**Hand-over after the customer visit: basic power strip for server racks**

The customer fits out server rooms and wants a plain vertical 0U rack PDU. It hangs upright in the rear of a rack and shares one feed among the servers. Each rack has two feeds, so a strip may be unplugged and swapped. They don't want a breaker, meter, switch or lamp.

**Needs**
- 20,000 a year. Price matters a great deal; this is the cheap end of their range.
- At least 20 outlets. At least ten must take either a C14 or a C20 cord (IEC 60320), since nobody knows in advance which will arrive. The others take C14.
- Feed: 200 to 240 V, single phase, 16 A, behind the building's 16 A breaker. The blue IEC 60309 socket (2P+E, 6 h) is up to 2.5 m away.
- Room: 1100 mm long, 60 mm wide, and 70 mm from the rack's sheet to the front, without cords. 2.5 kg at most, with feed cord.
- It hangs in two keyholes 622.3 mm apart, without tools. One rack type has slots 11.5 to 12.5 mm wide in 1.5 to 2 mm sheet, the other 14 mm in 3 mm sheet. Both openings pass a 20 mm head, and 10 mm is free behind the sheet.
- A load cord holds against 10 N and comes out at 60 N or less. Any outlet bears 60 N, pushed or pulled.
- 100 N on the feed cord must not reach the connections. If it is torn out, earth parts last.
- The rack's bonding strap has a 6 mm ring terminal and must be reachable from the front.
- IP20, air up to 45 °C, safety to IEC 62368-1, earth path 0.1 ohm at most.

**The maker** builds electrical enclosures, with metal and plastics shops. Its deburring drums don't take metre-long pieces, and final assembly is by hand.

**Design reasoning**

### What the brief asks of the structure

At 230 V and 16 A, 3.7 kW passes through. The first metal behind the cord carries all of it. The largest pull is 100 N on the feed cord. The worst on an outlet is 60 N on a cord near the end of the strip. The last outlet lies 762 mm from the far hanging point, so the nearer one takes 60 × 762 / 622.3 = 73 N.

Ten outlets must take two kinds of plug, and two rack types need different necks. Those two demands, and the amount of hand wiring, decide the layout.

### Main choices

| Question | Option | Sized at the brief's limits | Result |
|---|---|---|---|
| Either plug | Separate C13 and C19 outlets | 20 + 10 = 30 outlets, eight modules of four, 1078 mm | Fits, but needs more modules and always leaves ten outlets idle |
| | Combination outlet | 24 outlets, six modules, 1000 mm | Chosen |
| Conductors | Single outlets, wired | 3 + 23 × 3 × 2 = 141 terminals | Too much handwork |
| | Three full-length bars | About 850 mm each, 36 contacts in one jig | One bad weld spoils a long piece, and the bars tie all modules together |
| | Short rails and link wires | 18 rails, 33 push-on terminals | Chosen |
| Housing | Folded steel, 1 mm | About 2.7 kg complete | Too heavy, and too thin for 1.6 mm countersinks |
| | One extruded tube | Closed at the back | Modules can't be screwed or wired from behind |
| | Two aluminium extrusions | 405 cm³ × 2.7 = 1.09 kg of housing | Chosen |

### Fitting 24 outlets into a metre

A module holds two C13 and two combination outlets, alternating. Half of each well (11.25 and 13.75 mm) and a 1 mm wall give a pitch of 26 mm. Six modules stand in two groups of three. The first 89 mm hold the cord gland and earth stud. A 175 mm gap between the groups holds the badge.

The body is 52 mm wide and 53 mm deep. Behind the face, the module's floor ends at 16 mm, the rail tabs at 34.5, the terminals at 41 and the link wires at about 47. The channel's inner wall is at 51.2. The modules sit 1.5 mm off centre, which leaves room for number strips along one edge.

### One outlet for two plugs

The combination core has a T slot at each pole. A C14 blade takes the stem and a C20 blade the bar. Each has its own two-leaf contact, because the blades stand at right angles. A notch in one leaf of the C20's contact lets the C14 blade pass. Two posts in the well key the C14 by its bevelled corners and stand inside the larger C20 skirt.

The contacts are 0.8 mm phosphor bronze. In a C13 outlet a blade spreads each leaf 0.5 mm. Over a 12.8 mm leaf 4.8 mm wide, that gives 3 × 110,000 × 0.205 × 0.5 / 12.8³ = 16 N.

Six leaves at 16 N and friction of 0.17 hold a C14 with 16 N. Sprung fingers in the well's end walls add to this by pressing on the plug's skirt. In a combination well the C14 is too small for the fingers, so two ribs on the core grip it from inside.

### Carrying 16 A past each module

Each pole has an 89 mm copper angle of 5.9 mm², so 16 A gives 2.7 A/mm². Contacts are laser welded to its flat. Two 6.3 × 0.8 mm tabs take the incoming and outgoing wires. The links are 4 mm² wire, 4 A/mm², laid in a bow so that one module doesn't pull on the next. Barriers 1 mm thick stand between the rails.

### Clamping the modules without screws in the face

Each module's flange lies on the cover. A rear cover is screwed to the module from behind, and its tall ends press on the inside of the metal. It also backs the rails, so the push of the blades on their contacts goes into its ribs. The window's corners differ, R9 and R6, so a module goes in one way only.

### Hanging in two kinds of rack

A button has one head between two necks: 11.2 mm diameter × 2.2 mm, and 13.6 × 3.3. The neck that suits the sheet is turned to the channel. One part serves both racks, and an M4 screw holds it.

### Cord and earth

The 3 m cord, heat-resistant H05V2V2-F 3G1.5, is held by a gland inside the end cap. The gland's nut is a disc lying flush in the cap. The earth core has its own nut on a stud in the cover and lies in a loop with 80 mm of slack. Toothed washers under all 20 case screws bond the housing. An M6 screw on the face takes the rack's strap.

### Pieces and processes

| Piece | Material | Process | What it asks of the shape |
|---|---|---|---|
| Cover, channel | Aluminium 6063-T6 | Extrude, saw, rout, drill, scrape, powder coat | 1.8 mm walls, 3 mm only at the threaded lips; end edges broken on the router, and by hand in the inside corners, as the drums are too short |
| End caps | Galvanised steel DX51D | Progressive die, powder coat | One die; the cord seat's stations lift out |
| Outlet module | PC V0 | Injection mould, two slides | Draft 0.5°, windows from the sides |
| Cores | PC V0 | Injection mould, straight pull | Slots from the front, pockets from behind |
| Rear cover | PC V0 | Injection mould, straight pull | Rounded rib roots |
| Cord disc | PA6 V0 | Injection mould, tap | Cored where the off-centre hole leaves it thick |
| Contacts | Phosphor bronze | Progressive die and multi-slide | Inside bends of twice the thickness |
| Rails | Copper | Progressive die; tinned with contacts on | Tabs clear of the bend |
| Buttons | Steel C10C | Cold head, pierce, zinc plate | Rounded head, countersink at each end |
| Labels | PET | Steel-rule die | Plain outlines |

Separate cores keep 12 deep contact pockets out of the module's mould, which already has two slides. The price is 24 ultrasonic welds a unit. Plug, cord, gland, terminals, clinch parts and screws are bought.

### Order of assembly

1. Weld six contacts to each rail, then tin it. Weld four cores into each module.
2. Press the nut and stud into the cover, the stud before coating. Insert the modules from the front.
3. From behind, add rails and rear covers, with four screws each.
4. Fit the cord cap with its gland tightened, then the end cap.
5. Bolt on the earth leads; push on feeds and links.
6. Press the buttons' nuts into the channel, close it and drive the side screws.
7. Add buttons, earth screw, labels and plug. Test polarity, earth and insulation on every unit.

### Check against the brief

- **Outlets:** met, 24, of which 12 take either plug.
- **Size:** met. 1000.2 mm long over the gland's thread, 52.4 mm wide over label and screws, and at most 59.9 mm from the rack's sheet to the top of the earth screw, play included.
- **Mass:** met, 2.15 kg.
- **Both keyholes, no tools:** met for hanging and lifting off; turning the buttons for the other rack type and undoing the bonding strap take a screwdriver. Play is at least 0.3 mm in the slots and 0.2 mm on the sheet. At most 6.5 mm stands behind it.
- **Feed:** met, a 16 A 2P+E plug, 6 h, on 3 m of cord.
- **Load cord, 10 to 60 N:** to be tested. Estimates are 23 N for a C14, 28 N for a C14 in a combination outlet and 19 N for a C20.
- **60 N on an outlet:** to be tested on modules. The channel alone bends 60 × 622³ / (48 × 70,000 × 39,000) = 0.1 mm.
- **100 N on the feed cord:** to be tested.
- **Earth parts last:** met by layout, with 80 mm of slack.
- **Bonding strap:** met, M6 on the face.
- **IP20:** met. The windows from the wells into the housing are at most 4 mm high, and the slits 1.5 mm wide, so the 12.5 mm probe can't enter.
- **45 °C, IEC 62368-1, 0.1 ohm:** to be tested. In air of 45 °C the cord's cores reach about 85 °C at full load, and they are made for 90 °C (see weak spots).
- **Price, 20,000 a year:** not costed, and the time for welding and hand assembly isn't worked out. Both must be known before release.

**Weak spots**
- The cord's 1.5 mm² cores lose 16² × 0.0223 × 6 / 1.5 = 23 W at full load in air of 45 °C, with the copper at about 85 °C. Thicker cores would run cooler but cost more. In air of 45 °C a 70 °C PVC cord could carry only about 0.79 × 16 = 12.6 A, so the cord is heat-resistant H05V2V2-F 3G1.5, made for 90 °C, at a somewhat higher price. Its cores reach about 45 + (70 − 30) = 85 °C at 16 A, so whether they stay below 90 °C in the warmer air of the housing is still to be tested; if they don't, the cord must have 2.5 mm² cores.
- The combination outlet follows no single standard and needs its own approval.
- The fingers' grip depends on real skirt sizes. Cords must be tried before the mould is hardened.
- The router leaves a few millimetres in the extrusions' inside corners as sawn. They could cut a fitter's fingers, so a hand scraper breaks them before coating, which adds a little labour to each unit.
- There is no protection in the strip; it relies on the 16 A breaker upstream.

design.py (build123d, millimetres) builds the pieces and their assembly, and ends with product, the parts list, where each made piece names the folder of its shop programs. Its other words: bodies: what moves as one, the first standing still; joins: how the copies of a body hold; flexible: thin and springy; cables: drawn only; order: each copy with the way it comes from, and how far; stands: false if it is held, hung or bolted down; mounted: what a wall, door or bench holds; yearly: how many are made in a year; spec: the ratings, loads, sizes and flows of such a product; tools: tool points with their payload.

FILE: design.py
"""Basic vertical rack PDU: one 16 A feed, twelve C13 and twelve combination outlets."""
from math import copysign, cos, radians, sin, sqrt

from build123d import *


# Housing: x from the cord end, y across, z out of the face
LENGTH, WIDTH, DEPTH = 1000, 52, 53
SEAM, FACE_R, BACK_R = 13, 1, 3
WALL, ROOT_R, TIP_R, EDGE_BREAK = 1.8, 0.5, 0.4, 0.3
LIP_T, LIP_FROM, LIP_TO, LIP_R, PLAY = 3, 11, 26, 1, 0.15  # the cover's lips lie inside the channel
INSIDE = WIDTH / 2 - WALL
LIP_OUT = INSIDE - PLAY
LIP_IN = LIP_OUT - LIP_T
SIDE_SCREW_X, SIDE_SCREW_Z = (20, 150, 210, 430, 790, 850, 980), -19.5
CAP_SCREW_IN, CAP_SCREW_Z = 8, -38
CAP_SCREW_X = (CAP_SCREW_IN, LENGTH - CAP_SCREW_IN)
M3, M3_CLEAR, M3_HEAD, M3_CONE = 3, 3.4, 5.6, 6.3  # DIN 965
M3_SINK, CONE_WASHER = 6.6, 0.28  # a DIN 6798 V toothed washer lies under each head; its thickness along the screw
SCREW_RISE = CONE_WASHER - (M3_SINK - M3_CONE) / 2
BOND_AT, CLINCH_M6 = (30, -12), 8.7  # rack earth screw, for a 6 mm ring terminal
STUD_AT, STUD_D, STUD_L = (62, 10), 4, 15  # chassis earth stud, flush in the face and under its coat
WASHER_T, RING_T, NUT_H = 0.5, 0.8, 3.2  # what the stud carries
BUTTON_PITCH, CLINCH_M4 = 622.3, 5.4  # rack keyholes 14 U apart
BUTTON_X = ((LENGTH - BUTTON_PITCH) / 2, (LENGTH + BUTTON_PITCH) / 2)
BUTTON_STEPS = ((11.2, 2.2), (18, 2), (13.6, 3.3))  # neck for keyholes of 11.5 to 12.5 in 2 sheet, head, neck for 14 in 3 sheet
BUTTON_H = sum(h for _, h in BUTTON_STEPS)
M4, M4_CLEAR, M4_HEAD, M4_CONE = 4, 4.5, 7.5, 8.4  # DIN 965
M4_SINK = M4_HEAD  # smaller than the clinch nut, so that the button backs it

# End caps: x across, y toward the face from the housing's middle, z inward
CAP_T, CAP_R, CAP_FLANGE, COLLAR_H = 1.8, 1.5, 14, 1.3  # thickness, flanges and collars
CAP_TOP, CAP_SIDE = DEPTH / 2 - WALL, LIP_OUT
CAP_GAP = 0.3
CAP_TAB_Y, CAP_TAB_W = DEPTH / 2 + CAP_SCREW_Z, 23.4
DISC_D, DISC_T, DISC_Y = 36, 4, 0.8
GLAND_D, GLAND_HOLE, GLAND_THREAD, GLAND_H, GLAND_WASHER = 16, 16.5, 8, 25, 2  # inside the cap
CORD_Y = 4.8
CORD_D, WIRE_D, LINK_D = 8.5, 3.2, 3.9

# Outlet modules: origin in the middle of the flange's underside
MODULE_L, MODULE_W, MODULE_H, MODULE_Y, MODULE_PITCH = 110, 42, 4, 1.5, 121
MODULE_X = [first + k * MODULE_PITCH for first in (144, 671) for k in range(3)]
WINDOW_L, WINDOW_W, WINDOW_R = 106.5, 39, (9, 6)  # unlike corners let a module in one way only
SKIN, THIN, DRAFT, WELL_DEPTH = 1.5, 1, 0.5, 18.5
CEILING, FLOOR = MODULE_H - SKIN, MODULE_H - WELL_DEPTH
UNDER = FLOOR - SKIN
C13_CORE, C13_WELL = (15.8, 23, 4.6, 3), (22.5, 31, 7, 5)  # IEC 60320 C13: along, across, bevel, radius
COMBI_WELL = (27.5, 35.6, 5)  # takes the skirt of an IEC 60320 C14, or of a C20 up to 27 x 35
POST, POST_AT, POST_H = (4.2, SKIN, 0.5), (8.3, 12.3), 6
OUTLET_PITCH = 26
FIRST_OUTLET = -(3 * OUTLET_PITCH + (COMBI_WELL[0] - C13_WELL[0]) / 2) / 2
C13_X = (FIRST_OUTLET, FIRST_OUTLET + 2 * OUTLET_PITCH)
COMBI_X = tuple(x + OUTLET_PITCH for x in C13_X)
C13_AT, COMBI_AT = [(x, 0) for x in C13_X], [(x, 0) for x in COMBI_X]
LOBE_L, LOBE_W, LOBE_R = 11.2, 10, 2.2
POLE_PITCH = 7
C14_BLADES = ((-2, POLE_PITCH), (2, 0), (-2, -POLE_PITCH))  # IEC 60320 C14: 14 apart, earth 4 off
C20_BLADES = ((-4, 6.5), (4, 0), (-4, -6.5))  # IEC 60320 C20: 13 apart, earth 8 off
C14_SLOT, C20_SLOT = (4.4, 2.3, 0.3), (2.4, 6.6, 0.3)  # for blades of 4 x 2 and 6 x 2
POCKET_W, LOBE_WALL = POLE_PITCH - THIN, 1.05
SEAT, SEAT_PLAY = FLOOR - 0.7, 0.1  # each core is welded into a recess in its well's floor
DIRECTOR_W, DIRECTOR_H, DIRECTOR_FLANK = 0.6, 0.3, 30  # energy director, drawn before it melts and the core settles
CORE_FOOT = SEAT + DIRECTOR_H

# Cord retention. Two windows leave a strap in each end wall of a well. A slit parts it into two sprung fingers, whose ribs grip the plug's skirt.
# The barbs of a latching cord (P-Lock type) catch in the upper windows, 1.5 deep under the flange.
STRAP_TOP, STRAP_FOOT, STRAP_R, RIB_R = -3, -10.5, 1.5, 0.85
SLIT_W, RIB_OFF = 1.5, 2  # a rib stands this far to each side of the slit's middle
C13_WINDOW, COMBI_WINDOW = (-9, 7.5, 12), (-10, 10, 16)  # from and to along the module, and where they begin across it
C13_STRAP = C13_WELL[1] / 2 + THIN
C13_RIB, C20_RIB = (-0.5, 14.7), (0, 16.8)  # the slit's x and the ribs' crest: a C14 skirt of 30 and a C20 skirt of 34.5 bend the fingers 0.3 and 0.45
LOBE_RIBS = [(-2.3, side * (12.25 - RIB_R)) for side in (1, -1)]  # on the combination core, 0.1 tight in the 24.25 recess of an IEC 60320 C14

# Contacts. A leaf is its length and lean; a blade of 2 bends it 0.5 aside.
LEAF_T, LEAF_R, FOOT, LEAF_TIP, FLARE = 0.8, 1.6, 0.8, 0.9, 28
C14_LEAF, C20_LEAVES = (9, 9.2), ((10.5, 7.5), (10.5, 9))
C13_FORK_W = 4.8  # 16 N a leaf
COMBI_FORK_W, COMBI_FORK_X, SLANT = 3, -0.55, 1  # 10 N a leaf; it slants toward its blade over the inner leaf of the C19 contact
C19_FORK_W, C19_FORK_X, NOTCH = 5.5, 3.9, (2.3, 3.4)  # 13 N a leaf; width and floor of the notch that clears a C14 blade

# Rails, terminals and rear covers
RAIL_L, RAIL_W, RAIL_H, RAIL_T, RAIL_R, TAB_PLAY = 89, 5.6, 3.2, 0.8, 1, 0.2
POLE_Y = [y for _, y in C14_BLADES]  # neutral, earth, line
TAB_W, TAB_L, TAB_HOLE, TAB_HOLE_IN = 6.3, 18.5, 1.65, 4  # IEC 61210 push-on tab 6.3 x 0.8
TAB_X, TAB_Y = (-26, 26), (RAIL_W - RAIL_T) / 2
TERMINAL, TAB_IN, BARREL_D, BARREL_L = (9.5, 4.6, 14), 8, 6, 10
BARREL_Z = TAB_IN - TERMINAL[2] + BARREL_D / 2 - 0.5
BARRIER_H, BOSS_D, BOSS_H, BOSS_HOLE = 3, 6, 8, 2.4
BOSSES = [(x, y) for x in (-42, 42) for y in (-13.4, 13.4)]
LID_L, LID_W, LID_T, LID_HOLE = 111, 37.6, 2, 3.2
LID_WALL, LID_CORNER, LID_ROOT_R = 1.2, 3, 0.7
LID_DRAW = 0.05  # the screws bend the tray by this and the cover's two coats, onto the bosses and rails
LID_Z = UNDER - BOSS_H - LID_DRAW

# Labels
FILM = 0.25
STRIP, STRIP_Y = (MODULE_L, 5, 0.5), -22.3
BADGE, BADGE_X = (82, 33, 1), (MODULE_X[2] + MODULE_X[3]) / 2
RATING_Z = -32  # on the side, so that the back lies flat on the rack

# Plug: z from the cord's end. Shroud, key and pins to IEC 60309, 16 A, 2P+E, 6 h; the grip in proportion
PLUG_L, NUT_L, NUT_D, FLANGE_D = 124, 20, 38, 53
SHROUD_D, SHROUD_BORE, SHROUD_L = 43.5, 37.9, 36
PIN_CIRCLE, PIN_D, EARTH_PIN_D, PIN_L, EARTH_PIN_L = 17.5, 5, 7, 32, 35
PIN_ROOT, PIN_TAIL, PIN_ANGLES = PLUG_L - SHROUD_L, 18, (-120, 0, 120)

HEIGHT = 143
FACE = Location((0, 0, HEIGHT), (90, 0, 0))
PLUG = Location((-30, -15, FLANGE_D / 2)) * Rot(-25, 0, 0) * Rot(0, 90, 0) * Rot(0, 0, 180)
COIL_R, COIL_TURNS, COIL_FROM, COIL_TO = 52, 7.5, Vector(-131, 50, 67), Vector(-135, -15, 72)

ON_FLOOR = (Align.CENTER, Align.CENTER, Align.MIN)
HANGING = (Align.CENTER, Align.CENTER, Align.MAX)


def mirrored(half):
    return half + [(-y, z, r) for y, z, r in reversed(half)]


# The two extruded sections: y, z and radius of each corner
COVER_SECTION = mirrored([(WIDTH / 2, 0, FACE_R), (WIDTH / 2, -SEAM, TIP_R), (LIP_OUT, -SEAM, 0), (LIP_OUT, -LIP_TO, LIP_R),
                          (LIP_IN, -LIP_TO, LIP_R), (LIP_IN, -LIP_FROM, ROOT_R), (INSIDE, -LIP_FROM, ROOT_R), (INSIDE, -WALL, ROOT_R)])
CHANNEL_SECTION = mirrored([(WIDTH / 2, -DEPTH, BACK_R), (WIDTH / 2, -SEAM, TIP_R), (INSIDE, -SEAM, TIP_R), (INSIDE, WALL - DEPTH, BACK_R - WALL)])


def rounded(corners):
    """A face through (x, y, radius) corners."""
    with BuildSketch() as outline:
        with BuildLine():
            Polyline([c[:2] for c in corners], close=True)
        make_face()
        for x, y, r in corners:
            if r:
                fillet(outline.vertices().sort_by_distance((x, y, 0))[0], r)
    return outline.sketch


def symmetric(half):
    """A face through these corners on the +y side, left to right, and their mirror images."""
    return rounded([(x, -y, r) for x, y, r in half] + half[::-1])


def on_side(x, z, side, y=WIDTH / 2):
    """A place on a side of the housing, its z pointing out."""
    return Location((x, side * y, z), (-90 * side, 0, 0))


LIP_SCREWS = [(x, SIDE_SCREW_Z, side) for x in SIDE_SCREW_X for side in (1, -1)]
CAP_SCREWS = [(x, CAP_SCREW_Z, side) for x in CAP_SCREW_X for side in (1, -1)]


def make_cover():
    with BuildPart() as cover:
        with BuildSketch(Plane.YZ):
            add(rounded(COVER_SECTION))
        extrude(amount=LENGTH)
        chamfer(cover.faces().filter_by(Plane.YZ).edges(), EDGE_BREAK)
        with BuildSketch():
            with Locations([(x, MODULE_Y) for x in MODULE_X]):
                add(symmetric([(-WINDOW_L / 2, WINDOW_W / 2, WINDOW_R[0]), (WINDOW_L / 2, WINDOW_W / 2, WINDOW_R[1])]))
            with Locations(BOND_AT):
                Circle(CLINCH_M6 / 2)
            with Locations(STUD_AT):
                Circle(STUD_D / 2)
        extrude(amount=-WALL, mode=Mode.SUBTRACT)
        with Locations([(x, 0) for x in CAP_SCREW_X]):
            CounterSinkHole(M3_CLEAR / 2, M3_SINK / 2, WALL, 90)
        with Locations([on_side(*at, LIP_OUT) for at in LIP_SCREWS]):
            Hole(M3 / 2, LIP_T)
    return cover.part


def make_channel():
    with BuildPart() as channel:
        with BuildSketch(Plane.YZ):
            add(rounded(CHANNEL_SECTION))
        extrude(amount=LENGTH)
        chamfer(channel.faces().filter_by(Plane.YZ).edges(), EDGE_BREAK)
        with Locations([on_side(*at) for at in LIP_SCREWS + CAP_SCREWS]):
            CounterSinkHole(M3_CLEAR / 2, M3_SINK / 2, WALL, 90)
        with Locations([(x, 0, WALL - DEPTH) for x in BUTTON_X]):
            Hole(CLINCH_M4 / 2, WALL)
    return channel.part


def cap_outline(top, side):
    """The cap's plate, notched round the cover's lips, out to y = top and x = side at its flanges."""
    ear, waist, lip = INSIDE - CAP_GAP, LIP_IN - 1, DEPTH / 2 - LIP_FROM + CAP_GAP
    tab_from, tab_to, foot = CAP_TAB_Y + CAP_TAB_W / 2, CAP_TAB_Y - CAP_TAB_W / 2, CAP_GAP - CAP_TOP
    return mirrored([(ear, top, 0), (ear, lip, 0.6), (waist, lip, 0.6), (waist, tab_from, 0.6),
                     (side, tab_from, 0), (side, tab_to, 0), (waist, tab_to, 0.6), (waist, foot, 0.5)])


def cap_flange(width):
    """A flange with its outside on y = 0 and a collar tapped M3."""
    with BuildPart() as flange:
        with BuildSketch(Plane.YZ):
            with BuildLine():
                bend = JernArc((-CAP_R - CAP_T, CAP_T / 2), (1, 0), CAP_R + CAP_T / 2, 90)
                Line(bend @ 1, (-CAP_T / 2, CAP_FLANGE))
            trace(line_width=CAP_T)
        extrude(amount=width / 2, both=True)
        fillet(flange.edges().filter_by(Axis.Y).group_by(Axis.Z)[-1], 2)
        with Locations(Location((0, 0, CAP_SCREW_IN), (90, 0, 0))):
            Cylinder((M3 + CAP_T) / 2, CAP_T + COLLAR_H, align=ON_FLOOR)
            Hole(M3 / 2)
    return flange.part


def make_end_cap():
    with BuildPart() as cap:
        extrude(rounded(cap_outline(CAP_TOP - CAP_R - CAP_T, CAP_SIDE - CAP_R - CAP_T)), CAP_T, dir=(0, 0, 1))
        with Locations((0, CAP_TOP)):
            add(cap_flange(2 * (INSIDE - CAP_GAP)))
        with Locations([Location((side * CAP_SIDE, CAP_TAB_Y, 0), -90 * side) for side in (1, -1)]):
            add(cap_flange(CAP_TAB_W))
    return cap.part


def make_cord_cap():
    with BuildPart() as cap:
        add(make_end_cap())
        for z, mode in ((CAP_T, Mode.ADD), (0, Mode.SUBTRACT)):  # embossed seat of the disc
            with Locations((0, DISC_Y, z)):
                Cone(DISC_D / 2, DISC_D / 2 - DISC_T, DISC_T, align=ON_FLOOR, mode=mode)
        with Locations((0, CORD_Y, DISC_T)):
            Hole(GLAND_HOLE / 2, CAP_T * 2)
    return cap.part


def make_cord_disc():
    """Lies flush in the cord cap and is the gland's nut, M16 x 1.5."""
    rim, land = DISC_D / 2 - 1, 0.7
    with BuildPart() as disc:
        with Locations((0, DISC_Y)):
            Cylinder(rim, land, align=ON_FLOOR)
        extrude(disc.faces().sort_by(Axis.Z)[-1], DISC_T - land, taper=45)
        with BuildSketch(Plane.XY.offset(DISC_T)) as hollow:  # cored on its wide side
            with Locations((0, DISC_Y)):
                Circle(rim - DISC_T - 0.8)
            with Locations((0, CORD_Y)):
                Circle(GLAND_D / 2 + 2.2, mode=Mode.SUBTRACT)
            fillet(hollow.vertices(), 0.8)
        extrude(amount=-DISC_T / 2, mode=Mode.SUBTRACT)
        with Locations((0, CORD_Y)):
            Hole(GLAND_D / 2)
    return disc.part


def drafted(outline, z0, z1, places=((0, 0),), angle=DRAFT, r=0):
    """Prisms of an outline at these places, full size at z0, narrowing toward z1 and rounded there by r."""
    with BuildPart() as prism:
        with BuildSketch(Plane.XY.offset(z0)):
            add(outline)
        extrude(amount=z1 - z0)
        draft(prism.faces().filter_by(Plane.XY, reverse=True), Plane((0, 0, z0), z_dir=(0, 0, z1 - z0)), angle)
        if r:
            fillet(prism.edges().group_by(Axis.Z)[-1 if z1 > z0 else 0], r)
    return [(p if isinstance(p, Location) else Pos(*p)) * prism.part for p in places]


def oblong(along, across, r=0, grow=0):
    return symmetric([(side * (along / 2 + grow), across / 2 + grow, r + grow) for side in (-1, 1)])


def c13_outline(along, across, bevel, r, grow=0):
    """Two corners round, and the two by the earth pole bevelled."""
    x, y, cut = along / 2 + grow, across / 2 + grow, bevel + grow * (2 - sqrt(2))
    return symmetric([(-x, y, r + grow), (x - cut, y, r / 2 + grow), (x, y - cut, r / 2 + grow)])


def trefoil():
    """A lobe round each pole, within the C13 outline."""
    x, y, r, hollow = C13_CORE[0] / 2, C13_CORE[1] / 2, LOBE_R, 1
    step, notch, nose = LOBE_L - x, y - LOBE_W, LOBE_W / 2
    return symmetric([(-step, notch, hollow), (-x, notch, r), (-x, y, r), (step, y, r), (step, nose, hollow), (x, nose, r)])


def at_poles(outlets, blades):
    return [(x + u, v) for x in outlets for u, v in blades]


def c13_pockets():
    """The outlines of the contacts' pockets. Those of line and neutral follow the core's."""
    x, y, cut = C13_CORE[0] / 2 - SKIN, POCKET_W / 2, C13_CORE[2] - 1
    corners = [(-x, -y, 0.8), (x, -y, 0.8), (x, y - cut, 0.8), (x - cut, y, 0.8), (-x, y, 1.5)]
    return [oblong(2 * x, POCKET_W, 0.8), *[rounded([(u, side * (v + POLE_PITCH), r) for u, v, r in corners[::side]]) for side in (1, -1)]]


def combi_pockets():
    return [Pos(copysign((C13_CORE[0] - LOBE_L) / 2, u), v) * oblong(LOBE_L - 2 * LOBE_WALL, POCKET_W, 0.45) for u, v in C14_BLADES]


def grown(outline, amount):
    with BuildSketch() as larger:
        add(outline)
        offset(amount=amount)
    return larger.sketch


def grip_rib(foot):
    """A round rib from z = foot, with a lead-in for the plug's skirt."""
    knee = (STRAP_TOP + STRAP_FOOT) / 2
    return turned((0, foot), (RIB_R, foot), (RIB_R - (knee - foot) / 100, knee), (0.3, STRAP_TOP), (0, STRAP_TOP))


def outlet_core(outline, pockets, grooves=()):
    """A core with slots for a C14, and pockets open to the back. The energy director runs round each, so that the weld seals the poles from each other."""
    with BuildPart() as core:
        add(drafted(outline, CORE_FOOT, MODULE_H, r=0.5))
        for side, mode in ((1, Mode.ADD), (-1, Mode.SUBTRACT)):
            for room in (*pockets, *grooves):
                add(drafted(grown(room, (THIN + side * DIRECTOR_W) / 2), CORE_FOOT, SEAT, angle=side * DIRECTOR_FLANK), mode=mode)
        for pocket in pockets:
            add(drafted(pocket, CORE_FOOT, CEILING, r=0.25), mode=Mode.SUBTRACT)
        add(drafted(oblong(*C14_SLOT), CEILING - 0.5, MODULE_H, C14_BLADES, -8), mode=Mode.SUBTRACT)
    return core.part


def make_c13_core():
    return outlet_core(c13_outline(*C13_CORE), c13_pockets())


def make_combination_core():
    """The bars of its T slots run on to the foot as grooves for the edges of a C20's blades, drafted from behind."""
    behind_ribs = [Pos(x, copysign(C13_CORE[1] / 2 - LOBE_WALL - THIN, y)) * oblong(LOBE_L - 2 * LOBE_R, 2 * THIN, 0.8) for x, y in LOBE_RIBS]  # a thin wall there gives to the skirt
    grooves = [Pos(blade) * oblong(*C20_SLOT, 0.1) for blade in C20_BLADES]
    with BuildPart() as core:
        add(outlet_core(trefoil(), combi_pockets() + behind_ribs, grooves))
        with Locations(LOBE_RIBS):
            add(grip_rib(CORE_FOOT))
        for z in (MODULE_H, CORE_FOOT):
            add(drafted(oblong(*C20_SLOT), CEILING, z, C20_BLADES, -DRAFT), mode=Mode.SUBTRACT)
    return core.part


def wells():
    """The room for the cores and the plugs' skirts. Two posts key a C14 by its bevels, and stand inside a C20."""
    posts = [Location((x + POST_AT[0], side * POST_AT[1], 0), -45 * side) for x in COMBI_X for side in (1, -1)]
    with BuildPart() as room:
        for well, core, places in ((c13_outline(*C13_WELL), c13_outline(*C13_CORE), C13_AT), (oblong(*COMBI_WELL), trefoil(), COMBI_AT)):
            add(drafted(well, MODULE_H, FLOOR, places, r=0.4))
            add(drafted(grown(core, SEAT_PLAY), SEAT, FLOOR, places, -3))
        add(drafted(oblong(2 * RIB_R, 2 * RIB_R, 0.5, SEAT_PLAY), SEAT, FLOOR, at_poles(COMBI_X, LOBE_RIBS), -3))  # the ribs keep this core out of a C13 seat
        add(drafted(oblong(*POST), FLOOR, FLOOR + POST_H, posts, r=0.4), mode=Mode.SUBTRACT)
    return room.part


def windows(side, reach=MODULE_W / 2):
    """The cuts above, below and through the straps on one side, out to y = reach. The C13 wells' straps are shorter, and thinned to bend as freely."""
    with BuildPart() as cuts:
        for outlets, (x0, x1, y), (slit, _) in ((C13_X, C13_WINDOW, C13_RIB), (COMBI_X, COMBI_WINDOW, C20_RIB)):
            with BuildSketch(Plane.XZ.offset(-side * y)):
                with Locations([(x, 0) for x in outlets]):
                    for z0, z1, r in ((FLOOR, STRAP_FOOT, STRAP_R), (0, STRAP_TOP, 0)):
                        add(rounded([(x0, z0, r), (x1, z0, r), (x1, z1, STRAP_R), (x0, z1, STRAP_R)][::1 if z1 > z0 else -1]))
                with Locations([(x + slit, FLOOR / 2) for x in outlets]):
                    Rectangle(SLIT_W, -FLOOR)
            extrude(amount=side * (y - reach))
        with Locations([(x + sum(C13_WINDOW[:2]) / 2, side * (C13_STRAP + reach) / 2, FLOOR) for x in C13_X]):
            Box(C13_WINDOW[1] - C13_WINDOW[0], reach - C13_STRAP, -FLOOR, align=ON_FLOOR)
    return cuts.part

def make_outlet_module():
    with BuildPart() as module:
        add(drafted(oblong(MODULE_L, MODULE_W, 2), 0, MODULE_H, angle=2, r=0.5))
        add(drafted(oblong(6, MODULE_W - 2 * SKIN, 1), 0, CEILING, at_poles(C13_X, [(11.5, 0)]), 2, 0.4), mode=Mode.SUBTRACT)  # hollow by the bevels
        add(drafted(c13_outline(*C13_WELL, SKIN), CEILING, UNDER, C13_AT, r=0.5))
        add(drafted(oblong(*COMBI_WELL, SKIN), CEILING, UNDER, COMBI_AT, r=0.5))
        add([wells(), windows(1), windows(-1)], mode=Mode.SUBTRACT)
        for outlets, (x, y), pockets in ((C13_X, C13_RIB, c13_pockets()), (COMBI_X, C20_RIB, combi_pockets())):
            with Locations(at_poles(outlets, [(x + off, side * (y + RIB_R)) for off in (-RIB_OFF, RIB_OFF) for side in (1, -1)])):
                add(grip_rib(STRAP_FOOT))
            for pocket in pockets:  # the contacts pass the floor
                add(drafted(pocket, UNDER, FLOOR, [(u, 0) for u in outlets]), mode=Mode.SUBTRACT)
        # Barriers between the rails, and bosses for the rear cover
        with BuildSketch(Plane.XY.offset(UNDER)):
            with GridLocations(0, POLE_PITCH, 1, 2):
                Rectangle(RAIL_L + 8, THIN)
        extrude(amount=-BARRIER_H)
        with Locations([(x, y, UNDER) for x, y in BOSSES]):
            add(turned((BOSS_HOLE / 2 - 0.07, 0), (BOSS_D / 2 + 0.1, 0), (BOSS_D / 2, -BOSS_H), (BOSS_HOLE / 2 + 0.3, -BOSS_H), (BOSS_HOLE / 2, 0.5 - BOSS_H)))
    return module.part


def make_rear_cover():
    """A tray, screwed to the module's bosses. Its tall ends clamp the cover against the module's flange, and its ribs back the rails."""
    tall = -WALL - LID_Z
    with BuildPart() as lid:
        add(drafted(oblong(LID_L, LID_W, LID_CORNER), 0, -LID_T, r=LID_ROOT_R + LID_WALL))
        add(drafted(oblong(LID_L, LID_W, LID_CORNER), 0, tall))
        add(drafted(oblong(LID_L, LID_W, LID_CORNER, -LID_WALL), tall, 0), mode=Mode.SUBTRACT)
        add(drafted(oblong(RAIL_L, 1.4, 0.4), 0, BOSS_H - RAIL_T, [(0, y) for y in POLE_Y]))
        fillet(lid.faces().filter_by(Plane.XY).sort_by(Axis.Z)[1].edges(), LID_ROOT_R)
        with BuildSketch(Plane.XZ):
            x = LID_L / 2 - 2
            add(rounded([(-x, tall, 0), (1 - x, BOSS_H - 0.5, 0.5), (x - 1, BOSS_H - 0.5, 0.5), (x, tall, 0)]))
        extrude(amount=LID_W, both=True, mode=Mode.SUBTRACT)
        add(drafted(oblong(TAB_W, RAIL_T, 0, TAB_PLAY), -LID_T, 0, [(x, y + TAB_Y) for x in TAB_X for y in POLE_Y], -10), mode=Mode.SUBTRACT)
        with Locations(BOSSES):
            Hole(LID_HOLE / 2)
    return lid.part


def arm_heights(length, lean):
    """Where a leaf's straight arm begins and ends."""
    root = LEAF_T + LEAF_R + (LEAF_R + LEAF_T / 2) * sin(radians(lean))
    return root, root + length * cos(radians(lean))


def fork(width, leaves, slant=0, notch=None):
    """Two leaves that lean together and flare at their tips. slant sets the tips toward +x; the notch is in the +y leaf."""
    r, x, (root, crown) = LEAF_R + LEAF_T / 2, width / 2, arm_heights(*leaves[0])
    with BuildPart() as contact:
        for side, (length, lean) in zip((-1, 1), leaves):
            with BuildSketch(Plane.YZ):
                with BuildLine():
                    flat = Line((0, LEAF_T / 2), (side * FOOT / 2, LEAF_T / 2))
                    heel = JernArc(flat @ 1, flat % 1, r, side * (90 + lean))
                    arm = PolarLine(heel @ 1, length, 90 + side * lean)
                    bow = JernArc(arm @ 1, arm % 1, r, -side * (lean + FLARE))
                    PolarLine(bow @ 1, LEAF_TIP, 90 - side * FLARE)
                trace(line_width=LEAF_T)
            extrude(amount=width, both=True)
        with BuildSketch(Plane.XZ):
            edge = [(0, 0), (0, root), (slant, crown), (slant, WELL_DEPTH)]
            add(rounded([(u + x, z, 0) for u, z in edge] + [(u - x, z, 0) for u, z in edge[::-1]]))
        extrude(amount=POCKET_W, both=True, mode=Mode.INTERSECT)
        if notch:
            with BuildSketch(Plane.XZ):
                with Locations((0, notch[1])):
                    RectangleRounded(notch[0], WELL_DEPTH, 0.6, align=(Align.CENTER, Align.MIN))
            extrude(amount=-POCKET_W, mode=Mode.SUBTRACT)
        fillet(contact.edges().filter_by(lambda e: abs(e.length - LEAF_T) < 0.01 and e.center().Z > crown + LEAF_R + 0.3), 0.4)
    return contact.part


def make_c13_contact():
    """Grips a C14 blade in a C13 outlet."""
    return fork(C13_FORK_W, (C14_LEAF, C14_LEAF))


def make_combination_contact():
    """Grips a C14 blade in the stem of a T slot."""
    return fork(COMBI_FORK_W, (C14_LEAF, C14_LEAF), SLANT)


def make_c19_contact():
    """Grips a C20 blade in the bar of a T slot."""
    return fork(C19_FORK_W, C20_LEAVES, notch=NOTCH)


def make_bus_rail():
    """An angle of 5.9 mm2 for 16 A. The contacts are welded on its flat, and its web carries two push-on tabs."""
    with BuildPart() as rail:
        with BuildSketch(Plane.YZ):
            with BuildLine():
                FilletPolyline((-RAIL_W / 2, -RAIL_T / 2), (TAB_Y, -RAIL_T / 2), (TAB_Y, -RAIL_H), radius=RAIL_R + RAIL_T / 2)
            trace(line_width=RAIL_T)
        extrude(amount=RAIL_L / 2, both=True)
        with BuildSketch(Plane.XZ.offset(-TAB_Y)):
            with Locations([(x, 0) for x in TAB_X]):
                add(rounded([(-TAB_W / 2, -RAIL_H, 0), (-TAB_W / 2, -TAB_L, 1), (TAB_W / 2, -TAB_L, 1), (TAB_W / 2, -RAIL_H, 0)]))
            with Locations([(x, TAB_HOLE_IN - TAB_L) for x in TAB_X]):
                Circle(TAB_HOLE / 2, mode=Mode.SUBTRACT)
        extrude(amount=RAIL_T / 2, both=True)
    return rail.part


def make_button():
    """Reversible: the neck that suits the rack's keyholes is screwed against the channel."""
    with BuildPart() as button:
        z = 0
        for d, h in BUTTON_STEPS:
            with Locations((0, 0, z)):
                Cylinder(d / 2, h, align=ON_FLOOR)
            z += h
        fillet(button.edges().filter_by(GeomType.CIRCLE).group_by(SortBy.RADIUS)[-1], 0.5)
        with Locations(Location((0, 0, BUTTON_H)), Location((0, 0, 0), (180, 0, 0))):
            CounterSinkHole(M4_CLEAR / 2, M4_SINK / 2, BUTTON_H, 90)
    return button.part


def label(length, width, r):
    with BuildPart() as film:
        with BuildSketch():
            RectangleRounded(length, width, r)
        extrude(amount=FILM)
    return film.part


def make_number_strip():
    return label(*STRIP)


def make_badge():
    return label(*BADGE)


# Bought parts
def turned(*profile):
    """A solid of revolution through (radius, z) points."""
    with BuildPart() as part:
        with BuildSketch(Plane.XZ):
            add(rounded([(*p, 0)[:3] for p in profile]))
        revolve(axis=Axis.Z)
    return part.part


def ring(bore, d, z0, z1):
    return turned((bore / 2, z0), (d / 2, z0), (d / 2, z1), (bore / 2, z1))


def cross_recessed(blank, top, size):
    with BuildPart() as screw:
        add(blank)
        for turn in (0, 90):
            with BuildSketch(Plane.XZ.rotated((0, 0, turn))):
                Polygon((-size / 2, top), (-size / 8, top - size / 2), (size / 8, top - size / 2), (size / 2, top), align=None)
            extrude(amount=size / 10, both=True, mode=Mode.SUBTRACT)
    return screw.part


def countersunk(d, head, sink, length):
    return turned((0, 0), (0, -length), (d * 0.4, -length), (d / 2, d / 10 - length), (d / 2, (d - sink) / 2), (head / 2, (head - sink) / 2), (head / 2, 0))


def make_case_screw():
    return cross_recessed(countersunk(M3, M3_HEAD, M3_CONE, 5), 0, 3.2)


def make_cone_washer():
    bore, rim = 1.7, 3
    with BuildPart() as washer:
        add(turned(*[(r, r - M3_SINK / 2 + z) for r, z in ((bore, 0), (rim, 0), (rim, CONE_WASHER), (bore, CONE_WASHER))]))
        with PolarLocations(rim, 12):
            Box(1.4, 0.4, 4, mode=Mode.SUBTRACT)
    return washer.part


def make_module_screw():
    return cross_recessed(turned((0, -9.5), (0.3, -9.5), (1.45, -7.2), (1.45, 0), (2.75, 0), (2.75, 2.4, 1), (0, 2.4)), 2.4, 3)


def make_button_screw():
    return cross_recessed(countersunk(M4, M4_HEAD, M4_CONE, 12), 0, 4.4)


def make_earth_screw():
    """An M6 pan head on its captive washer."""
    return cross_recessed(turned((0, -8.4), (2.4, -8.4), (3, -7.8), (3, 0), (6.3, 0), (6.3, 1.6), (6, 1.6), (6, 6.2, 2.6), (0, 6.2)), 6.2, 6.4)


def clinch_nut(thread, shank, d, h):
    return turned((thread / 2, -0.9), (shank / 2, -0.9), (shank / 2, 0), (d / 2, 0), (d / 2, h), (thread / 2, h))


def hexagon(bore, flats, h):
    with BuildPart() as nut:
        with BuildSketch():
            RegularPolygon(flats / 2, 6, major_radius=False)
            Circle(bore / 2, mode=Mode.SUBTRACT)
        extrude(amount=h)
    return nut.part


def make_toothed_washer():
    with BuildPart() as washer:
        add(ring(4.3, 8, 0, WASHER_T))
        with PolarLocations(4, 8):
            Box(1.8, 1, 2, mode=Mode.SUBTRACT)
    return washer.part


def make_ring_lug():
    with BuildPart() as lug:
        with BuildSketch():
            Circle(4)
            Rectangle(8, 3, align=(Align.MIN, Align.CENTER))
            Circle(2.15, mode=Mode.SUBTRACT)
        extrude(amount=RING_T)
        with Locations(Location((6.5, 0, 2.2), (0, 90, 0))):
            add(ring(WIRE_D, 4.4, 0, 7))
    return lug.part


def terminal(wire_d):
    """An insulated flag receptacle. The tab's tip is z = 0, and the wire leaves toward +x."""
    with BuildPart() as flag:
        with Locations((0, 0, TAB_IN)):
            Box(*TERMINAL, align=HANGING)
        Box(TAB_W + 0.1, RAIL_T - 0.08, TAB_IN, align=ON_FLOOR, mode=Mode.SUBTRACT)
        with Locations(Location((BARREL_L, 0, BARREL_Z), (0, 90, 0))):
            Cylinder(BARREL_D / 2, BARREL_L + TERMINAL[0] / 2, align=HANGING)
            Hole(wire_d / 2, BARREL_L)
    return flag.part


def make_gland():
    """Its shoulder is z = 0, and its seal is drawn closed on the cord."""
    with BuildPart() as gland:
        add(turned((6, -GLAND_THREAD, 1.2), (GLAND_D / 2, -GLAND_THREAD), (GLAND_D / 2, 16), (9, 16), (9, GLAND_H, 3), (CORD_D / 2, GLAND_H), (CORD_D / 2, 8), (6, 8)))
        add(hexagon(GLAND_D, 19, 3.5))
        with Locations((0, 0, 6)):
            add(hexagon(GLAND_D, 19, 10))
    return gland.part


def make_plug_body():
    shroud, flange = SHROUD_D / 2, FLANGE_D / 2
    with BuildPart() as body:
        add(turned((CORD_D / 2, 4), (15, 4), (15, NUT_L), (17.5, NUT_L), (17.5, 22.5), (20, 22.5, 1), (20, 28, 1), (18.2, 28),
                   (18.2, 36, 80), (20, 58, 80), (20.6, PIN_ROOT - 4.5), (flange, PIN_ROOT - 4.5, 2), (flange, PIN_ROOT, 2), (shroud, PIN_ROOT),
                   (shroud, PLUG_L, 1), (SHROUD_BORE / 2, PLUG_L), (SHROUD_BORE / 2, PIN_ROOT), (0, PIN_ROOT),
                   (0, PIN_ROOT - 4), (17.5, PIN_ROOT - 4), (15, 28), (CORD_D / 2, NUT_L)))
        with BuildSketch(Plane.XZ):  # the lug for the socket's lid
            Polygon((-18, 49), (-18, 63), (-19.5, 63), (-27.5, 52), (-27.5, 49), align=None)
        extrude(amount=2.5, both=True)
        catch = Plane.XZ.rotated((0, 0, 110))
        with BuildSketch(catch):  # thumb catch
            Polygon((18.5, 52), (19.5, 52), (22, 62), (18.5, 62), align=None)
        extrude(amount=5, both=True)
        with BuildSketch(catch):  # pad behind it
            Polygon((17, 30), (18.5, 30), (19.2, 39), (17, 39), align=None)
        extrude(amount=4, both=True)
        with Locations((shroud, 0, PIN_ROOT)):  # key
            Cylinder(2.8, SHROUD_L - 6, align=ON_FLOOR)
        for angle, d in zip(PIN_ANGLES, (PIN_D, EARTH_PIN_D, PIN_D)):
            with Locations(pin_place(angle)):
                Hole(d / 2, 4)
    return body.part


def make_plug_nut():
    with BuildPart() as nut:
        add(turned((6, 0), (NUT_D / 2, 0, 5), (NUT_D / 2, NUT_L - 4), (20, NUT_L - 4), (20, NUT_L), (15, NUT_L), (15, 4), (6, 4)))
        with PolarLocations(NUT_D / 2 + 0.8, 16):
            Cylinder(1.8, NUT_L - 4, align=ON_FLOOR, mode=Mode.SUBTRACT)
    return nut.part


def pin_place(angle):
    return Rot(0, 0, angle) * Pos(PIN_CIRCLE / 2, 0, PIN_ROOT)


def plug_pin(d, length):
    return turned((0, length), (0, -PIN_TAIL), (d / 2, -PIN_TAIL), (d / 2, length, d / 3))


def on_rails(outlets, off, turn=0):
    """The places of two contacts on each rail, off from the outlet's middle toward their blade."""
    return [m * Location((x + off * copysign(1, u), v, UNDER), turn + 180 * (u < 0)) for m in MODULES for u, v in C14_BLADES for x in outlets]


MODULES = [FACE * Pos(x, MODULE_Y) for x in MODULE_X]
RAILS = [m * Pos(0, y, UNDER) for m in MODULES for y in POLE_Y]
TABS = [rail * Location((x, TAB_Y, -TAB_L), 0 if x > 0 else 180) for rail in RAILS for x in TAB_X]
FEEDS, LINKS = TABS[:6:2], [(TABS[2 * k + 1], TABS[2 * k + 6]) for k in range(15)]
SCREWS = [FACE * Pos(x, 0) for x in CAP_SCREW_X] + [FACE * on_side(*at) for at in LIP_SCREWS + CAP_SCREWS]
CORD_END = FACE * Plane((0, 0, -DEPTH / 2), x_dir=(0, 1, 0), z_dir=(1, 0, 0)).location
FAR_END = FACE * Plane((LENGTH, 0, -DEPTH / 2), x_dir=(0, -1, 0), z_dir=(-1, 0, 0)).location
GLAND = CORD_END * Pos(0, CORD_Y, DISC_T + CAP_T + GLAND_WASHER)
STUD = FACE * Location((*STUD_AT, 0), (180, 0, 0))
LUGS = [STUD * Location((0, 0, WALL + WASHER_T), 90), STUD * Pos(0, 0, WALL + WASHER_T + RING_T + NUT_H)]  # the cord's earth has a nut of its own
BUTTONS = [FACE * Location((x, 0, -DEPTH), (180, 0, 0)) for x in BUTTON_X]

if __name__ == "__main__":
    module, rear_cover, rail, strip, badge = make_outlet_module(), make_rear_cover(), make_bus_rail(), make_number_strip(), make_badge()
    c13_core, combi_core = make_c13_core(), make_combination_core()
    c13_contact, combi_contact, c19_contact = make_c13_contact(), make_combination_contact(), make_c19_contact()
    screw, cone_washer, module_screw, feed_terminal, link_terminal = make_case_screw(), make_cone_washer(), make_module_screw(), terminal(WIRE_D), terminal(LINK_D)
    button, button_screw, washer, nut = make_button(), make_button_screw(), make_toothed_washer(), hexagon(STUD_D, 7, NUT_H)
    button_nut, lug, pin = clinch_nut(M4, CLINCH_M4, 7.9, 2), make_ring_lug(), plug_pin(PIN_D, PIN_L)
    assembly = Compound(children=[
        FACE * make_cover(),  # Cover-1
        FACE * make_channel(),  # Channel-1
        CORD_END * make_cord_cap(),  # Cord cap-1
        FAR_END * make_end_cap(),  # End cap-1
        CORD_END * make_cord_disc(),  # Cord disc-1
        GLAND * make_gland(),  # Cord gland-1
        GLAND * ring(GLAND_D + 0.2, 20, -GLAND_WASHER, 0),  # Gland washer-1
        *[m * module for m in MODULES],  # Outlet module
        *[m * Pos(x, 0) * c13_core for m in MODULES for x in C13_X],  # C13 core
        *[m * Pos(x, 0) * combi_core for m in MODULES for x in COMBI_X],  # Combination core
        *[m * Pos(0, 0, LID_Z) * rear_cover for m in MODULES],  # Rear cover
        *[m * Location((x, y, LID_Z - LID_T), (180, 0, 0)) * module_screw for m in MODULES for x, y in BOSSES],  # Module screw
        *[place * rail for place in RAILS],  # Bus rail
        *[place * c13_contact for place in on_rails(C13_X, C14_BLADES[1][0])],  # C13 contact
        *[place * combi_contact for place in on_rails(COMBI_X, COMBI_FORK_X)],  # Combination contact
        *[place * c19_contact for place in on_rails(COMBI_X, C19_FORK_X, 90)],  # C19 contact
        *[place * feed_terminal for place in FEEDS],  # Feed terminal
        *[place * link_terminal for ends in LINKS for place in ends],  # Link terminal
        *[place * cone_washer for place in SCREWS],  # Case washer
        *[place * Pos(0, 0, SCREW_RISE) * screw for place in SCREWS],  # Case screw
        STUD * turned((0, 0), (STUD_D / 2, 0), (STUD_D / 2, STUD_L - 0.5), (1.55, STUD_L), (0, STUD_L)),  # Earth stud-1
        *[place * washer for place in (STUD * Pos(0, 0, WALL), LUGS[1] * Pos(0, 0, RING_T))],  # Toothed washer
        *[place * lug for place in LUGS],  # Ring lug
        *[place * nut for place in (LUGS[0] * Pos(0, 0, RING_T), LUGS[1] * Pos(0, 0, RING_T + WASHER_T))],  # Earth nut
        FACE * Location((*BOND_AT, -WALL), (180, 0, 0)) * clinch_nut(6, CLINCH_M6, 11, 4),  # Bonding nut-1
        FACE * Pos(*BOND_AT) * make_earth_screw(),  # Bonding screw-1
        *[FACE * Pos(x, 0, WALL - DEPTH) * button_nut for x in BUTTON_X],  # Button nut
        *[place * button for place in BUTTONS],  # Button
        *[place * Pos(0, 0, BUTTON_H + (M4_CONE - M4_SINK) / 2) * button_screw for place in BUTTONS],  # Button screw
        *[FACE * Pos(x, STRIP_Y) * strip for x in MODULE_X],  # Number strip
        FACE * Pos(BADGE_X, 0) * badge,  # Badge-1
        FACE * on_side(BADGE_X, RATING_Z, 1) * badge,  # Rating label-1
        PLUG * make_plug_body(),  # Plug body-1
        PLUG * make_plug_nut(),  # Plug nut-1
        *[PLUG * pin_place(angle) * pin for angle in PIN_ANGLES[::2]],  # Plug pin
        PLUG * pin_place(PIN_ANGLES[1]) * plug_pin(EARTH_PIN_D, EARTH_PIN_L),  # Plug earth pin-1
    ])


def at(place, point, way):
    """A point of a cable and its direction there, given in a piece's coordinates."""
    spot = (place * Pos(point)).position
    return ["housing", list(spot), list((place * Pos(Vector(point) + Vector(way))).position - spot)]


def on_terminal(place, way):
    """A wire in a terminal's barrel: way is RIGHT where it leaves and LEFT where it arrives."""
    return at(place, (0, 0, BARREL_Z), way)


def wire(colour, *through, d=WIRE_D):
    return {"d": d, "finish": f"{colour} plastic", "through": list(through)}


def link(colour, start, end):
    """Stranded 4 mm2, crimped on the bench, and laid in a bow so that no module's movement reaches its neighbour."""
    half = (end.position - start.position).length / 2
    return wire(colour, on_terminal(start, RIGHT), at(start, (half, 0, BARREL_Z - 7), RIGHT), on_terminal(end, LEFT), d=LINK_D)


def copies(name, first, last=None):
    return [f"{name}-{k}" for k in range(first, (last or first) + 1)]


def put(names, way=None, travel=30):
    return {"put": names, "from": way, "travel": travel} if way else {"put": names}


def bought_screw(name, finish, d, pitch, z0, z1):
    return {"bought": name, "material": "steel", "finish": finish, "threads": [{"male": True, "d": d, "pitch": pitch, "from": [0, 0, z0], "to": [0, 0, z1]}]}


def cores(k):
    """The four cores of module k."""
    return [copy for name in ("C13 core", "Combination core") for copy in copies(name, 2 * k - 1, 2 * k)]


def contacts(k):
    """The six contacts on rail k."""
    return [copy for name in ("C13 contact", "Combination contact", "C19 contact") for copy in copies(name, 2 * k - 1, 2 * k)]


FRONT, REAR, UP, DOWN, LEFT, RIGHT = [0, -1, 0], [0, 1, 0], [0, 0, 1], [0, 0, -1], [-1, 0, 0], [1, 0, 0]
COLOURS = ("blue", "#8cb820", "brown")  # neutral, earth, line

QUARTERS = round(4 * COIL_TURNS)
COIL = [at(Pos(COIL_FROM + (COIL_TO - COIL_FROM) * k / QUARTERS) * Rot(0, -90 * k, 0), (0, 0, COIL_R), LEFT) for k in range(QUARTERS + 1)]
SHEATH_END, PLUG_END = at(GLAND, (0, 0, GLAND_H + 2), UP), at(PLUG, (0, 0, 30), UP)
PLUG_UNIT = "IEC 60309 plug 16 A 230 V 2P+E 6h IP44"
PLUG_COPIES = ["Plug body-1", "Plug nut-1", "Plug pin-1", "Plug pin-2", "Plug earth pin-1"]
SIDE_SCREWS, SIDE_WASHERS = (copies(name, 3, len(SCREWS)) for name in ("Case screw", "Case washer"))
TERMINALS = copies("Feed terminal", 1, 3) + copies("Link terminal", 1, 30)
TERMINAL_RAILS = [1, 2, 3] + [k + n for k in range(1, 16) for n in (0, 3)]
EARTH_STACK = ("Toothed washer-1", "Ring lug-1", "Earth nut-1", "Ring lug-2", "Toothed washer-2", "Earth nut-2")
PAINT = "#3c3c3e paint"  # powder; threads, countersinks and earth points stay bare, and toothed washers bond channel and caps to the cover

product = {
    "name": "Vertical 0U basic rack PDU, 16 A, 24 outlets",
    "yearly": 20000,
    "pieces": {
        "Cover": {"folder": "cover", "material": "aluminium 6063-T6", "finish": PAINT},
        "Channel": {"folder": "channel", "material": "aluminium 6063-T6", "finish": PAINT},
        "Cord cap": {"folder": "cord_cap", "material": "galvanised steel DX51D", "finish": "#2c2c2e paint"},
        "End cap": {"folder": "end_cap", "material": "galvanised steel DX51D", "finish": "#2c2c2e paint"},
        "Cord disc": {"folder": "cord_disc", "material": "PA6 V0", "finish": "#2c2c2e plastic",
                      "threads": [{"male": False, "d": GLAND_D, "pitch": 1.5, "from": [0, CORD_Y, DISC_T], "to": [0, CORD_Y, 0]}]},
        "Outlet module": {"folder": "outlet_module", "material": "PC V0", "finish": "#38383a plastic"},
        "C13 core": {"folder": "c13_core", "material": "PC V0", "finish": "#38383a plastic"},
        "Combination core": {"folder": "combination_core", "material": "PC V0", "finish": "#38383a plastic"},
        "Rear cover": {"folder": "rear_cover", "material": "PC V0", "finish": "#303032 plastic"},
        "Bus rail": {"folder": "bus_rail", "material": "copper", "finish": "tin"},
        "C13 contact": {"folder": "c13_contact", "material": "phosphor bronze", "finish": "tin", "flexible": True},
        "Combination contact": {"folder": "combination_contact", "material": "phosphor bronze", "finish": "tin", "flexible": True},
        "C19 contact": {"folder": "c19_contact", "material": "phosphor bronze", "finish": "tin", "flexible": True},
        "Button": {"folder": "button", "material": "cold-heading steel C10C", "finish": "zinc steel"},
        "Number strip": {"folder": "number_strip", "material": "PET", "finish": "#f0e63c plastic"},
        "Badge": {"folder": "badge", "material": "PET", "finish": "#48484a plastic"},
        "Rating label": {"folder": "badge", "material": "PET", "finish": "light grey plastic"},
        "Case screw": bought_screw("DIN 965 countersunk cross-recess screw M3x5, black zinc plated", "blackened steel", M3, 0.5, -1.65, -5),
        "Case washer": {"bought": "DIN 6798 V countersunk toothed lock washer M3", "material": "steel", "finish": "zinc steel"},
        "Module screw": {"bought": "TAPPING 2.9x9.5"},
        "Feed terminal": {"bought": "insulated flag receptacle 6.3 x 0.8, 1.5 to 2.5 mm2, 20 A", "material": "brass", "finish": "blue plastic", "grams": 1.2},
        "Link terminal": {"bought": "insulated flag receptacle 6.3 x 0.8, 4 to 6 mm2, 24 A", "material": "brass", "finish": "yellow plastic", "grams": 1.5},
        "Cord gland": {"bought": "cable gland M16 x 1.5 for cord 5 to 10, rounded bore", "material": "PA6", "finish": "black plastic", "grams": 6,
                       "threads": [{"male": True, "d": GLAND_D, "pitch": 1.5, "from": [0, 0, 0], "to": [0, 0, -GLAND_THREAD]}]},
        "Gland washer": {"bought": "flat washer 16 x 20 x 2 for an M16 gland", "material": "PA6", "finish": "black plastic"},
        "Earth stud": {"bought": "STUD M4x15", "finish": PAINT},
        "Toothed washer": {"bought": "DIN 6797 A toothed washer M4", "material": "steel", "finish": "zinc steel"},
        "Ring lug": {"bought": "crimp ring terminal M4, 1.5 to 2.5 mm2", "material": "copper", "finish": "tin"},
        "Earth nut": {"bought": "ISO4032 M4"},
        "Bonding nut": {"bought": "CLINCH M6"},
        "Bonding screw": bought_screw("cross-recess pan head screw M6x10 with captive washer", "zinc steel", 6, 1, 0, -8.4),
        "Button nut": {"bought": "CLINCH M4"},
        "Button screw": bought_screw("DIN 965 countersunk cross-recess screw M4x12, thread lock patch", "zinc steel", M4, 0.7, -2.2, -12),
        "Plug body": {"bought": PLUG_UNIT, "material": "PA6", "finish": "#2f7fd0 plastic", "grams": 70},
        "Plug nut": {"bought": PLUG_UNIT, "material": "PA6", "finish": "#b4bcbc plastic", "grams": 10},
        "Plug pin": {"bought": PLUG_UNIT, "material": "brass", "finish": "nickel", "grams": 11},
        "Plug earth pin": {"bought": PLUG_UNIT, "material": "brass", "finish": "nickel", "grams": 18},
    },
    "bodies": {"housing": ["Cover-1"]},
    "joins": [
        # Ultrasonic, on the cores' energy directors: the four stand face down in a nest, and the horn bears on the back of the floor
        *[[name, f"Outlet module-{k}", "weld"] for k in range(1, 7) for name in cores(k)],
        # Laser seams through the rail's flat, in a jig that holds each contact on a dummy blade
        *[[name, f"Bus rail-{k}", "weld"] for k in range(1, 19) for name in contacts(k)],
        *[[name, f"Bus rail-{k}", "press"] for name, k in zip(TERMINALS, TERMINAL_RAILS)],  # pushed on; their springs and detents are not drawn
        *[[name, "Cover-1", "glue"] for name in copies("Number strip", 1, 6) + ["Badge-1"]],  # self-adhesive
        ["Rating label-1", "Channel-1", "glue"],
        ["Earth stud-1", "Cover-1", "press"], ["Bonding nut-1", "Cover-1", "press"],  # self-clinching, drawn without head and serrations
        *[[name, "Channel-1", "press"] for name in copies("Button nut", 1, 2)],
    ],
    "cables": [
        {"d": CORD_D, "finish": "black plastic",  # H05V2V2-F 3G1.5, 3 m, for 90 °C; this model has no breaker, and relies on that of its 16 A feed
         "through": [at(GLAND, (0, 0, GLAND_H + 2), DOWN), at(GLAND, (0, 0, -17), DOWN), *COIL, at(PLUG, (0, 0, -8), UP), PLUG_END]},
        *[wire(c, PLUG_END, at(PLUG * pin_place(angle), (0, 0, -PIN_TAIL), UP)) for c, angle in zip(COLOURS, PIN_ANGLES)],
        *[wire(COLOURS[k], SHEATH_END, on_terminal(FEEDS[k], LEFT)) for k in (0, 2)],
        # The earth core lies in a loop with 80 of slack, so that it is the last to come taut
        wire(COLOURS[1], SHEATH_END, at(FACE, (58, -10, -42), RIGHT), at(FACE, (80, -14, -28), UP), at(FACE, (68, -15, -8), LEFT), at(LUGS[0], (12, 0, 2.2), LEFT)),
        wire(COLOURS[1], at(LUGS[1], (12, 0, 2.2), RIGHT), at(FACE, (82, 8, -24), DOWN), on_terminal(FEEDS[1], LEFT)),  # 2.5 mm2
        *[link(COLOURS[k % 3], *ends) for k, ends in enumerate(LINKS)],
    ],
    "order": [
        *[{"group": f"rail {k}", "steps": [put(copies("Bus rail", k)), put(contacts(k)[:4], FRONT, 10), put(contacts(k)[4:], FRONT, 20)]} for k in range(1, 19)],
        *[{"group": f"module {k}", "steps": [put(copies("Outlet module", k)), put(cores(k), FRONT)]} for k in range(1, 7)],
        {"group": "inlet", "steps": [put(["Cord cap-1"]), put(["Cord disc-1"], LEFT), put(["Gland washer-1"], RIGHT), put(["Cord gland-1"], RIGHT)]},
        {"group": "back", "steps": [put(["Channel-1"]), put(copies("Button nut", 1, 2), FRONT, 50)]},
        put(["Cover-1"]), put(["Bonding nut-1"], REAR), put(["Earth stud-1"], FRONT),
        *[put([f"@module {k}"], FRONT, 40) for k in range(1, 7)], *[put([f"@rail {k}"], REAR) for k in range(1, 19)],
        put(copies("Rear cover", 1, 6), REAR, 40), put(copies("Module screw", 1, 24), REAR),
        # The cord comes with its terminals crimped on and its gland tightened
        put(["@inlet"], LEFT, 40), put(["End cap-1"], RIGHT), put(copies("Case washer", 1, 2), FRONT), put(copies("Case screw", 1, 2), FRONT),
        *[put([name], REAR) for name in EARTH_STACK], put(TERMINALS, REAR, 15),
        put(["@back"], REAR, 50), *[put(names[k::2], way) for k, way in enumerate((UP, DOWN)) for names in (SIDE_WASHERS, SIDE_SCREWS)],
        put(copies("Button", 1, 2), REAR), put(copies("Button screw", 1, 2), REAR), put(["Rating label-1"], UP),
        put(["Bonding screw-1"], FRONT), put(copies("Number strip", 1, 6) + ["Badge-1"], FRONT),
        put(PLUG_COPIES, RIGHT),
    ],
    "stands": False,
    "mounted": copies("Button", 1, 2),
    "spec": {
        "volts": 230, "watts": 3700, "ip": 20, "grams": 2150,
        "mates": [["C13 core-1", "C13"], ["Plug body-1", "IEC 60309 16"]],
        "swap": {"pull": FRONT, "grip": "Channel-1", "tools": False},  # its weight keeps it in the rack's keyholes: it is lifted 15 before it is pulled
        "amps": {"Bus rail-1": 16, "Bus rail-3": 16, "C13 contact-1": 10, "Combination contact-1": 10, "C19 contact-1": 16},
        "live": {name: 230 for k in range(1, 19) if k % 3 != 2 for name in [f"Bus rail-{k}", *contacts(k)]},
        "loads": [{"on": "Outlet module-1", "newtons": 60, "way": FRONT}],  # a C20 plug is drawn
    },
}
